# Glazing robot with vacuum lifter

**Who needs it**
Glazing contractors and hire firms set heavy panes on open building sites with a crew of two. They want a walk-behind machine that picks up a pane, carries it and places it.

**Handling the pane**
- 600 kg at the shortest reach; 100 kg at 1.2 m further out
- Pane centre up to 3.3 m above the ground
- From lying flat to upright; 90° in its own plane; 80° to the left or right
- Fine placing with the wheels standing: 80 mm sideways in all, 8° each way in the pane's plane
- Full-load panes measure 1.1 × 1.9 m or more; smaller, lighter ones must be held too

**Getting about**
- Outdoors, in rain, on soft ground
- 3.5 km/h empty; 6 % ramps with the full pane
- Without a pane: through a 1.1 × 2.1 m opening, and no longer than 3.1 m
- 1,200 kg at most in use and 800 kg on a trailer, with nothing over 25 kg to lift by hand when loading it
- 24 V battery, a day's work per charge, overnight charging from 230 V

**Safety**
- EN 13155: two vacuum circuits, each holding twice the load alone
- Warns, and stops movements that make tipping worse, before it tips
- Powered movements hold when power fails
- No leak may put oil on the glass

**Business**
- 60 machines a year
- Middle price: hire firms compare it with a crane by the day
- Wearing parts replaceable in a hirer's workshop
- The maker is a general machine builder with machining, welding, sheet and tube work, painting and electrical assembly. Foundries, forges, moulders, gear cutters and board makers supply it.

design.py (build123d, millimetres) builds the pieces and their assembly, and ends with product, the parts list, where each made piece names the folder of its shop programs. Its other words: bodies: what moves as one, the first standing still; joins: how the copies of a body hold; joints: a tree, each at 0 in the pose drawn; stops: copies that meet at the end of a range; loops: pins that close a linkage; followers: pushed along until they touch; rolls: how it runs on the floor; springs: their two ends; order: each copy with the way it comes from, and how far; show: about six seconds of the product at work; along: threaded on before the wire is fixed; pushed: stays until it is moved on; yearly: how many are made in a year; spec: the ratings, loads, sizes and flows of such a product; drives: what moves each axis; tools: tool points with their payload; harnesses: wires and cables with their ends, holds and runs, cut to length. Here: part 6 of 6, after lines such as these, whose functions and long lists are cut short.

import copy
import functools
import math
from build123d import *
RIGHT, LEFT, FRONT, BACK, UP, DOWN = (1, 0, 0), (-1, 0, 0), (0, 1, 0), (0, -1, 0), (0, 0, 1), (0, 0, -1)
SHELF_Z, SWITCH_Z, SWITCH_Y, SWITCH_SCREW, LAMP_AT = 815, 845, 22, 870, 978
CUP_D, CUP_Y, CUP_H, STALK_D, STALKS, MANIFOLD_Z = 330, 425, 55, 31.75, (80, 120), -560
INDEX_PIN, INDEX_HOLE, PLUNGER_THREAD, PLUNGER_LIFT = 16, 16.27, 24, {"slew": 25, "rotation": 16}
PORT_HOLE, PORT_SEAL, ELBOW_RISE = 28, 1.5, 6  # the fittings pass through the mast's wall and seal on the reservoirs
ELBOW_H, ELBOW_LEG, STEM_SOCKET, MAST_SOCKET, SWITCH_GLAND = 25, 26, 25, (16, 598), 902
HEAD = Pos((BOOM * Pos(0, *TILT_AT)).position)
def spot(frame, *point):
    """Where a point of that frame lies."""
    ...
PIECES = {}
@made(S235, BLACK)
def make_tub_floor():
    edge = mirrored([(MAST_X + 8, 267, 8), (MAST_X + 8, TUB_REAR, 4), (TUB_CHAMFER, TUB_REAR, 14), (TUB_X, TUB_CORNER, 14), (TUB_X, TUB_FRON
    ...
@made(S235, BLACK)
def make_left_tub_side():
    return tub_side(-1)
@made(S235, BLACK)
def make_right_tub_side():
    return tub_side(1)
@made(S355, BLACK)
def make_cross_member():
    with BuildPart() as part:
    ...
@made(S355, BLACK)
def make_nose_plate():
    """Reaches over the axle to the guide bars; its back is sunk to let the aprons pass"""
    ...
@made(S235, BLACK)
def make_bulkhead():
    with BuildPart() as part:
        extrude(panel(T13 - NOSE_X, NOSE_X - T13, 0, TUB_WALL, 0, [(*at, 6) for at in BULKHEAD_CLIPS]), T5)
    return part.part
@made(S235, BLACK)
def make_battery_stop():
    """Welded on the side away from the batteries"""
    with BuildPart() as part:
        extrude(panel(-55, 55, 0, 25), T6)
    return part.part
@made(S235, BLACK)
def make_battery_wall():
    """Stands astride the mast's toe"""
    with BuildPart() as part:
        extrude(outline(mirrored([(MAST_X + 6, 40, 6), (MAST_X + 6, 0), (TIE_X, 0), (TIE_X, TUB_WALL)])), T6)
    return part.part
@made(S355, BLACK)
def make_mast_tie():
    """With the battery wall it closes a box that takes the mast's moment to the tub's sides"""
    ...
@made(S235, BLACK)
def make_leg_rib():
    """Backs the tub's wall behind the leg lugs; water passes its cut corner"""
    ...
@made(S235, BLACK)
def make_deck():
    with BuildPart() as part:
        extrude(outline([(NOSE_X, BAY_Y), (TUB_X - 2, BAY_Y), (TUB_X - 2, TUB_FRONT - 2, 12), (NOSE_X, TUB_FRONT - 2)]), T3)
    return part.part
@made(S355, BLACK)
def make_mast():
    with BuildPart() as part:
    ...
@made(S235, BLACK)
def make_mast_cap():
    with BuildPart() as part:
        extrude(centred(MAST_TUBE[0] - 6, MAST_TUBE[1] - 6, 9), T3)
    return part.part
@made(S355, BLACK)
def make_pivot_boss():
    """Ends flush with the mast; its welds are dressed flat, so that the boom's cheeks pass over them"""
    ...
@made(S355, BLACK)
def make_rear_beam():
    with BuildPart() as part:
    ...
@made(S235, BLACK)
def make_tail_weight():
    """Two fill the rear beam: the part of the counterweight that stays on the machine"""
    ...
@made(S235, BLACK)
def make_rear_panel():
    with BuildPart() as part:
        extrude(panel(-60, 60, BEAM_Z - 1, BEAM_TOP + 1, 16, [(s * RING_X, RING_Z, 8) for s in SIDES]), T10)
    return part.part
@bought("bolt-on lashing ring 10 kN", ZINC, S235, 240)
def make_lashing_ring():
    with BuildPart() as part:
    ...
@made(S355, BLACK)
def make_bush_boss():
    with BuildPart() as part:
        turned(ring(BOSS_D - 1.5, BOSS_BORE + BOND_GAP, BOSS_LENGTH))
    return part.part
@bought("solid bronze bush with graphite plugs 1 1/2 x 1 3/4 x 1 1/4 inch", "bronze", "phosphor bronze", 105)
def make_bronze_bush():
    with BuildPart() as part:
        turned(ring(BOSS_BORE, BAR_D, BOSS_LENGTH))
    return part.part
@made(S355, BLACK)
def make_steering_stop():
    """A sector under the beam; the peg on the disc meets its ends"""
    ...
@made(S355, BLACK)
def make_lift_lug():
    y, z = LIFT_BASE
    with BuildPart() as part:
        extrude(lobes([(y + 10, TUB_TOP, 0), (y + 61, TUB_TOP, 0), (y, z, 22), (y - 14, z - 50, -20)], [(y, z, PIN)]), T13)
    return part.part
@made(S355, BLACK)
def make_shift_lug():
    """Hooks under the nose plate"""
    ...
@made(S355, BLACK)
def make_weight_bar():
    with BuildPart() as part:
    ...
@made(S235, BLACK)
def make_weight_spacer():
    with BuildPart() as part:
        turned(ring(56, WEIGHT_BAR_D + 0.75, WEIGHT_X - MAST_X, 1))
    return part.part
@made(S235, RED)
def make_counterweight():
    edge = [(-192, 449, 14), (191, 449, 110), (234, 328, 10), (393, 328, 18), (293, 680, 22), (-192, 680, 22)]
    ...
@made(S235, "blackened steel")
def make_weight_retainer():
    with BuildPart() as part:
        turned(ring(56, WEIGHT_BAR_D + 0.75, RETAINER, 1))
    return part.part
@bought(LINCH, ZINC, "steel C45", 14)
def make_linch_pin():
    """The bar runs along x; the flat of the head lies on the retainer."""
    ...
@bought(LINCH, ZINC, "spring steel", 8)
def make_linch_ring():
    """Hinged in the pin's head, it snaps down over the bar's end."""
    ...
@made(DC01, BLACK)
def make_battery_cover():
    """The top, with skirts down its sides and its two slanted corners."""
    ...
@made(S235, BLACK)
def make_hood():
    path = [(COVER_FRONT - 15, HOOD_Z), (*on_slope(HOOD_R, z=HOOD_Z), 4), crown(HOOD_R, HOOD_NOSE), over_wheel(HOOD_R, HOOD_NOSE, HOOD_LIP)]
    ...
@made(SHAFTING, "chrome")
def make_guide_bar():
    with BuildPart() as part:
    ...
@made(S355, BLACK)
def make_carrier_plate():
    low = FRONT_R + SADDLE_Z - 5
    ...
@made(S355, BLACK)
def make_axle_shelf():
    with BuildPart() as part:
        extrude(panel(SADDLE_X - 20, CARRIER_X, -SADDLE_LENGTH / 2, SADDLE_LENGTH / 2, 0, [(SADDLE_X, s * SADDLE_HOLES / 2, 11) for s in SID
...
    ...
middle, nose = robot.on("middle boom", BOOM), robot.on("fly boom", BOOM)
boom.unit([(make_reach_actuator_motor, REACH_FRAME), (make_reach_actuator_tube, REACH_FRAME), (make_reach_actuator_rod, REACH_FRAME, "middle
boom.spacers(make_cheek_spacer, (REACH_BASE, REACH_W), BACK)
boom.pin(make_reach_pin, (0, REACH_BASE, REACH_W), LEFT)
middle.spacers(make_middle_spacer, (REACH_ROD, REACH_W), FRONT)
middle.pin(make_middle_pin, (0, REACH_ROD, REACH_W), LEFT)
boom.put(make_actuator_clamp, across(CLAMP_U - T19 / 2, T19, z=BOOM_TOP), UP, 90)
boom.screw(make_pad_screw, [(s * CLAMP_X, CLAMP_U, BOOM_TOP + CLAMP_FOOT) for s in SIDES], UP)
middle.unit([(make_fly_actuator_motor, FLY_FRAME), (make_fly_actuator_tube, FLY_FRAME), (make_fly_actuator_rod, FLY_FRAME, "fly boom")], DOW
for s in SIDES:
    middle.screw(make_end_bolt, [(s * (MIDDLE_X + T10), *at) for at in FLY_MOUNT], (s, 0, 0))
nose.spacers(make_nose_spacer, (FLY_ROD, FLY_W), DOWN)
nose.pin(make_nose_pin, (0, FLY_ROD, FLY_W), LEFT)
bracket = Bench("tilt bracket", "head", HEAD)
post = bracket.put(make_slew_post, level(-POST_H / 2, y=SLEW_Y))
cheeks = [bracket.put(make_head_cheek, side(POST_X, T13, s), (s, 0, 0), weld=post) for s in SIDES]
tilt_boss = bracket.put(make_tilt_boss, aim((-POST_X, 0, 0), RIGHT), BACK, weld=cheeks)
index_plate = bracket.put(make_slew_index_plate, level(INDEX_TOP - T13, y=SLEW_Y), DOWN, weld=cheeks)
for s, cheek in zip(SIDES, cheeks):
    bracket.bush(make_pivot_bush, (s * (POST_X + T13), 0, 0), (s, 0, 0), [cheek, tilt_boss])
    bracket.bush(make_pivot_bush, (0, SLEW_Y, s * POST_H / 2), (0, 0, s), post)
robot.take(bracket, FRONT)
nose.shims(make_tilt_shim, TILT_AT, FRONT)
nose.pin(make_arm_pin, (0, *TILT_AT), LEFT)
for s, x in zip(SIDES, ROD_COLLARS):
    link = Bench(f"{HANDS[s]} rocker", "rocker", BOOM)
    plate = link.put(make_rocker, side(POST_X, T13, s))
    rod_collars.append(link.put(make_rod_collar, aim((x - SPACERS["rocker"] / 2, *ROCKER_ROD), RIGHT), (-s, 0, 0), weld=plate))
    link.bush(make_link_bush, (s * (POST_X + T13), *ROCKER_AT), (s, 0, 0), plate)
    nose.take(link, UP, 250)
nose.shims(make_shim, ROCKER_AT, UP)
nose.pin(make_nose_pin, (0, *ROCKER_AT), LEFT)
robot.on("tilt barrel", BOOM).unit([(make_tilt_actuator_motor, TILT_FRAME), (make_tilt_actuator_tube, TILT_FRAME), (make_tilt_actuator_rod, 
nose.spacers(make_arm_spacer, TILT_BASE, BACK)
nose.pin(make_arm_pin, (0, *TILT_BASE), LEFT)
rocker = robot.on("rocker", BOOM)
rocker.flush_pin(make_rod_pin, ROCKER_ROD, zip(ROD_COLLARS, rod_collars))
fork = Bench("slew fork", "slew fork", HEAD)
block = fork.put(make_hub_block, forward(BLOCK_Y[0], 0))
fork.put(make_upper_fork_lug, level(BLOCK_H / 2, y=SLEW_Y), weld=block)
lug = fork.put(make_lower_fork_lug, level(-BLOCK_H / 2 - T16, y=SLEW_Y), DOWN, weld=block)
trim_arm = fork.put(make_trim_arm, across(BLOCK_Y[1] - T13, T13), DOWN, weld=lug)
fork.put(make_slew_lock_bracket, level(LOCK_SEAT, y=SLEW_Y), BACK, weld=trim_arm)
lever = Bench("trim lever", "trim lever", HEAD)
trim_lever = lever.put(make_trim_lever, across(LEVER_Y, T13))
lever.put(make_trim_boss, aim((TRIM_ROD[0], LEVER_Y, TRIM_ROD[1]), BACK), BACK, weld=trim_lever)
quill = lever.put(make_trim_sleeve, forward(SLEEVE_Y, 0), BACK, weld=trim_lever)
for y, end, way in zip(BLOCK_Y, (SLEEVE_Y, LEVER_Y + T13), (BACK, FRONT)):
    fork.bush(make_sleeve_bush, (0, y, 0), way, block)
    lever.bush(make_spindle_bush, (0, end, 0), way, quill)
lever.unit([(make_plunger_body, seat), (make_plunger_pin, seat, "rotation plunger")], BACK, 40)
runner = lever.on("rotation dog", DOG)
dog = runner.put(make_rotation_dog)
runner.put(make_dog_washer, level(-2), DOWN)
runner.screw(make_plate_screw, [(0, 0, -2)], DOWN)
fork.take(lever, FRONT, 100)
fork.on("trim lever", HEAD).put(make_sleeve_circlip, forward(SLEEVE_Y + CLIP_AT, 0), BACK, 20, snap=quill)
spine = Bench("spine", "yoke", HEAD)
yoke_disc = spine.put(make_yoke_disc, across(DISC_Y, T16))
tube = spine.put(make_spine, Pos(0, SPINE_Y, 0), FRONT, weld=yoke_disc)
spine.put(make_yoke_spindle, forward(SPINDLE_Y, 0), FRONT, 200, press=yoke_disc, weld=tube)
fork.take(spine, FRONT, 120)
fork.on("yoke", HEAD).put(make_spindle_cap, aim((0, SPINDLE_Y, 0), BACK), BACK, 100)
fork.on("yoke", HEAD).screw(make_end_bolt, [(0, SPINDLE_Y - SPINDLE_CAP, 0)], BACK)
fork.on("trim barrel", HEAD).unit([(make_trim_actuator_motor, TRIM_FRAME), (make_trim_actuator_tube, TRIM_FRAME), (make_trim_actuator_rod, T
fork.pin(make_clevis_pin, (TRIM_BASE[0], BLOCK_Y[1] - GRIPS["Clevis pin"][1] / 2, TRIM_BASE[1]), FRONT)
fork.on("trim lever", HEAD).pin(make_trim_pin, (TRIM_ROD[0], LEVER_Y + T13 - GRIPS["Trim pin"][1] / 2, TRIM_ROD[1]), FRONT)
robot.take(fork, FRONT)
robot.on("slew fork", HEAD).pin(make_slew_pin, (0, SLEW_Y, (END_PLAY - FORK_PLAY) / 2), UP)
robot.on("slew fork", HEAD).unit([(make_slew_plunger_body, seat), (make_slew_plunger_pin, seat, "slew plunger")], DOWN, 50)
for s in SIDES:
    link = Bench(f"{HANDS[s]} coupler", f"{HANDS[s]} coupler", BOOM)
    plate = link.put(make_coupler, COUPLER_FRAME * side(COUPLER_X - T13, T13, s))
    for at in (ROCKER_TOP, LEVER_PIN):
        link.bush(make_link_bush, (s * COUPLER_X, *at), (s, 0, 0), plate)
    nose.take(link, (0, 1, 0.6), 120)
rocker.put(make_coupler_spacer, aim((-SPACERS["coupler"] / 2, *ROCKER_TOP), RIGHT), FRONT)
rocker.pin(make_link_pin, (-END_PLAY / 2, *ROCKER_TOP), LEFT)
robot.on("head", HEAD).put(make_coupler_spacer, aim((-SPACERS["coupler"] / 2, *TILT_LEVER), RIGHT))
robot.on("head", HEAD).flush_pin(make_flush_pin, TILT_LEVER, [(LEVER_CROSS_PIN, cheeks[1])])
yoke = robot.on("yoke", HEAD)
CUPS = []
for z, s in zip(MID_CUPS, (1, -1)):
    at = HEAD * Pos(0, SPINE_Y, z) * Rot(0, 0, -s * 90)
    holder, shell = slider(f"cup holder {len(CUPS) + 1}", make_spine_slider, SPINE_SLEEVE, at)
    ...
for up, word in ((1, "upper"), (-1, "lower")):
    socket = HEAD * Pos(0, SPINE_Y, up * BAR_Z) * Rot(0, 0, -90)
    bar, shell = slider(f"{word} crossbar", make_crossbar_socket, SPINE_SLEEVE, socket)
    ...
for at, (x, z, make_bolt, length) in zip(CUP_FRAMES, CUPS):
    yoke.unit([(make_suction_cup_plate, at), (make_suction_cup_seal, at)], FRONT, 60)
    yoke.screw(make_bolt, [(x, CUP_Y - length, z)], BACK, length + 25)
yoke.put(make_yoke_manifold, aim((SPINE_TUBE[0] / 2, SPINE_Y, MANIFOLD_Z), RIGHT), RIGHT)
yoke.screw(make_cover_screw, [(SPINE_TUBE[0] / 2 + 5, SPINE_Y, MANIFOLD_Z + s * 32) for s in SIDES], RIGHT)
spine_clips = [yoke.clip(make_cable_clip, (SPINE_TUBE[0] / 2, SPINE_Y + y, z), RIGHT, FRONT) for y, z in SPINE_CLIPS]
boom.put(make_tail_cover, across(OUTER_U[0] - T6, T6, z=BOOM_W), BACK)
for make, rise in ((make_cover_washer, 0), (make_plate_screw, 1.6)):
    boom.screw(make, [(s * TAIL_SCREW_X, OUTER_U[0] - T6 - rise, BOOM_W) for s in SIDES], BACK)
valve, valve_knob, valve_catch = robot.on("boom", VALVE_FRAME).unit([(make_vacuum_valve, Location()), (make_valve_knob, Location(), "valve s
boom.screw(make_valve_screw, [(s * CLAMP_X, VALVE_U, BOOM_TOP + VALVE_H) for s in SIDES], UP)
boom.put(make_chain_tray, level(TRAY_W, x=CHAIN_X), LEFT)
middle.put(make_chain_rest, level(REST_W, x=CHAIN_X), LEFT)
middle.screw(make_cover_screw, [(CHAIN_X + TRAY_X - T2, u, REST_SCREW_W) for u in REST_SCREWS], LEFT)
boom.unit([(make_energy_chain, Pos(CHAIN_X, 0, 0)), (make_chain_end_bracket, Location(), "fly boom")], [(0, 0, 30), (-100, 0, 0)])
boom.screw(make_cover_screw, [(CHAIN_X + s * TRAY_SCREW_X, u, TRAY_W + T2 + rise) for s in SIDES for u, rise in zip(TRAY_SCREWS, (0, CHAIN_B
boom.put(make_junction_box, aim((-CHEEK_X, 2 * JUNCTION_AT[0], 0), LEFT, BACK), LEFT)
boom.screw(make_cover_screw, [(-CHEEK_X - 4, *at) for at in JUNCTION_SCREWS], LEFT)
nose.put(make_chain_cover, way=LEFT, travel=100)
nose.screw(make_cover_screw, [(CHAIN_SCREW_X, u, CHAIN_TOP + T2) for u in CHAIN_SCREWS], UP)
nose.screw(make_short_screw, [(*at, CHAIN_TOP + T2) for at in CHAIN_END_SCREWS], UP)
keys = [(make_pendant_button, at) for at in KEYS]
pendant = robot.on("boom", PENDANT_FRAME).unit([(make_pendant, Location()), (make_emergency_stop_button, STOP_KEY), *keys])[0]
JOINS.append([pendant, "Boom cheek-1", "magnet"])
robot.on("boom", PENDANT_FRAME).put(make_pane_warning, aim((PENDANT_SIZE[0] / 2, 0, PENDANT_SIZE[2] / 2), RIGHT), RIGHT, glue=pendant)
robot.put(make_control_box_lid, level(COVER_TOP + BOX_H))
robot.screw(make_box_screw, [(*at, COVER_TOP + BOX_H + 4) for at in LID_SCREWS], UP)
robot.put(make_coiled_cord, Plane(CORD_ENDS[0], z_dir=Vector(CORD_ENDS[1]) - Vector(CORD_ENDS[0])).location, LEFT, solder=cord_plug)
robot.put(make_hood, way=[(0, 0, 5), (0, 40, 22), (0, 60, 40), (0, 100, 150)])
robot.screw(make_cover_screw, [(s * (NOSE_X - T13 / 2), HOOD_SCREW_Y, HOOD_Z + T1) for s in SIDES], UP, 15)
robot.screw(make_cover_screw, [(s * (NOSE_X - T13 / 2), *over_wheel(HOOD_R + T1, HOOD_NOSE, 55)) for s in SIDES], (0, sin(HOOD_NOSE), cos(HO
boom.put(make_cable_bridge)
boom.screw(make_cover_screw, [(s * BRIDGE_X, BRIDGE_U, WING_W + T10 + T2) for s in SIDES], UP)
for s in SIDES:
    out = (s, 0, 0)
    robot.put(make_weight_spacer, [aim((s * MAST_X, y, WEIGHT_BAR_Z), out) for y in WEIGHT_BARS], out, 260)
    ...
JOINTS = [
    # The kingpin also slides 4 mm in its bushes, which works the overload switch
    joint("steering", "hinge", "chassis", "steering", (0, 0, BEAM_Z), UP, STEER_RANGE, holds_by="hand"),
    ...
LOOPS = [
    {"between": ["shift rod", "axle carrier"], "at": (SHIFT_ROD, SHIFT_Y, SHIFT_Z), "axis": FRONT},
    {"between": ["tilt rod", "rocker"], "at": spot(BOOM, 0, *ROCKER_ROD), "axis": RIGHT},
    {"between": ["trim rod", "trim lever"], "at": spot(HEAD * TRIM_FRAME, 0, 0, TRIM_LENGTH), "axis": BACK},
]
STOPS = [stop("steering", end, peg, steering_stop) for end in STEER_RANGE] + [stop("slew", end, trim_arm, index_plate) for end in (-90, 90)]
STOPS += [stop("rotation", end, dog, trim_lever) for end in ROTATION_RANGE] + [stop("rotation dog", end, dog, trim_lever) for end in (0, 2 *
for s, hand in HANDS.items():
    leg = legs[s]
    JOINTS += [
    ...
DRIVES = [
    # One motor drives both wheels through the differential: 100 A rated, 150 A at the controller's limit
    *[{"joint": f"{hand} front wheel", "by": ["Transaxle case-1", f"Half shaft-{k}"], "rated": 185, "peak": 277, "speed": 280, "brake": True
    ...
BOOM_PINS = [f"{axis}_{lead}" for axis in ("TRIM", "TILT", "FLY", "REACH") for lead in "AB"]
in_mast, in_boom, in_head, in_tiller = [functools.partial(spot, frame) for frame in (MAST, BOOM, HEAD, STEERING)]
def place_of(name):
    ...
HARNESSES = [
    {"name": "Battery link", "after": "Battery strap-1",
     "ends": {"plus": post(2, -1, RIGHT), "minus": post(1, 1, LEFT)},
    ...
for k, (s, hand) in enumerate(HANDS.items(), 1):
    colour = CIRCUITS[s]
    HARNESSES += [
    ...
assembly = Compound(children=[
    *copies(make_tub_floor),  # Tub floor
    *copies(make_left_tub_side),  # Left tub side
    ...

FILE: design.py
product = {
    "name": "Walk-behind glazing robot with vacuum lifter, 600 kg",
    "yearly": 60,
    "pieces": PIECES,
    "bodies": BODIES,
    "joins": JOINS,
    "joints": JOINTS,
    "loops": LOOPS,
    "stops": STOPS,
    "followers": [{"joint": "rotation dog", "between": [dog, yoke_disc], "pushed": True}],
    "drives": DRIVES,
    # All six cups carry the pane. The load chart on the mast gives 600 kg with the boom drawn in, 400 at 300 mm out, 280 at 600, 200 at 900 and 125 fully out;
    # the overload switch stops the boom from running out only at about 687 kg drawn in and 165 fully out, until a stronger spring suits it to the chart
    "tools": [{"on": "Suction cup seal-2", "at": spot(HEAD, CUPS[1][0], CUP_Y + CUP_H, CUPS[1][1] + CUP_D / 2 - 5), "payload_kg": 600}],
    "rolls": {"along": FRONT, "wheels": [[f"{hand} {end} wheel", f"{end.capitalize()} tyre-{k}"] for end in ("front", "rear") for k, hand in enumerate(HANDS.values(), 1)]},
    "springs": [{"copy": "Overload spring-1", "from": ["steering", [0, 0, SPRING_Z]], "to": ["chassis", [0, 0, SHELF_Z]]},
                *[{"copy": legs[s]["spring"], "from": [f"{hand} leg", spot(LEGS[s], *LATCH_SEATS[0])], "to": [f"{hand} latch", spot(LEGS[s], *LATCH_SEATS[1])]} for s, hand in HANDS.items()],
                {"copy": "Coiled cord-1", "from": ["chassis", CORD_ENDS[0]], "to": ["boom", CORD_ENDS[1]]}],
    "harnesses": HARNESSES,
    "order": robot.steps,
    "show": [
        {"move": {"telescope": -300, "fly": -280, "lift": -14, "tilt": 14, "roll": -400}, "seconds": 1.4},
        {"move": {"rotation plunger": PLUNGER_LIFT["rotation"], "slew plunger": PLUNGER_LIFT["slew"], "lift": 5, "tilt": -5, "steering": 25}, "seconds": 0.8},
        {"move": {"rotation": 90, "slew": 25, "steering": 0, "roll": 0}, "seconds": 1.4},
        {"move": {"rotation plunger": 0, "slew": 0, "lift": 30, "tilt": -30, "telescope": 200, "fly": 30}, "seconds": 1.6},
        {"move": {"slew plunger": 0, "side shift": 40, "trim": 5}, "seconds": 0.8},
    ],
    "spec": {"grams": 980000, "volts": 24, "use": "outdoor",
             # Suction, 0.75 bar below the air outside; each circuit runs from three cups to its pump, and is named here at its reservoir
             "flows": [{"of": "air", "bar": 0.75, "bore": 6, "in": spot(place_of(f"Hose fitting-{k}"), 0, 0, FITTING_H - 2), "out": spot(place_of(f"Hose elbow-{k}"), ELBOW_LEG - 2, 0, ELBOW_H + ELBOW_RISE)} for k in (1, 2)]},
}
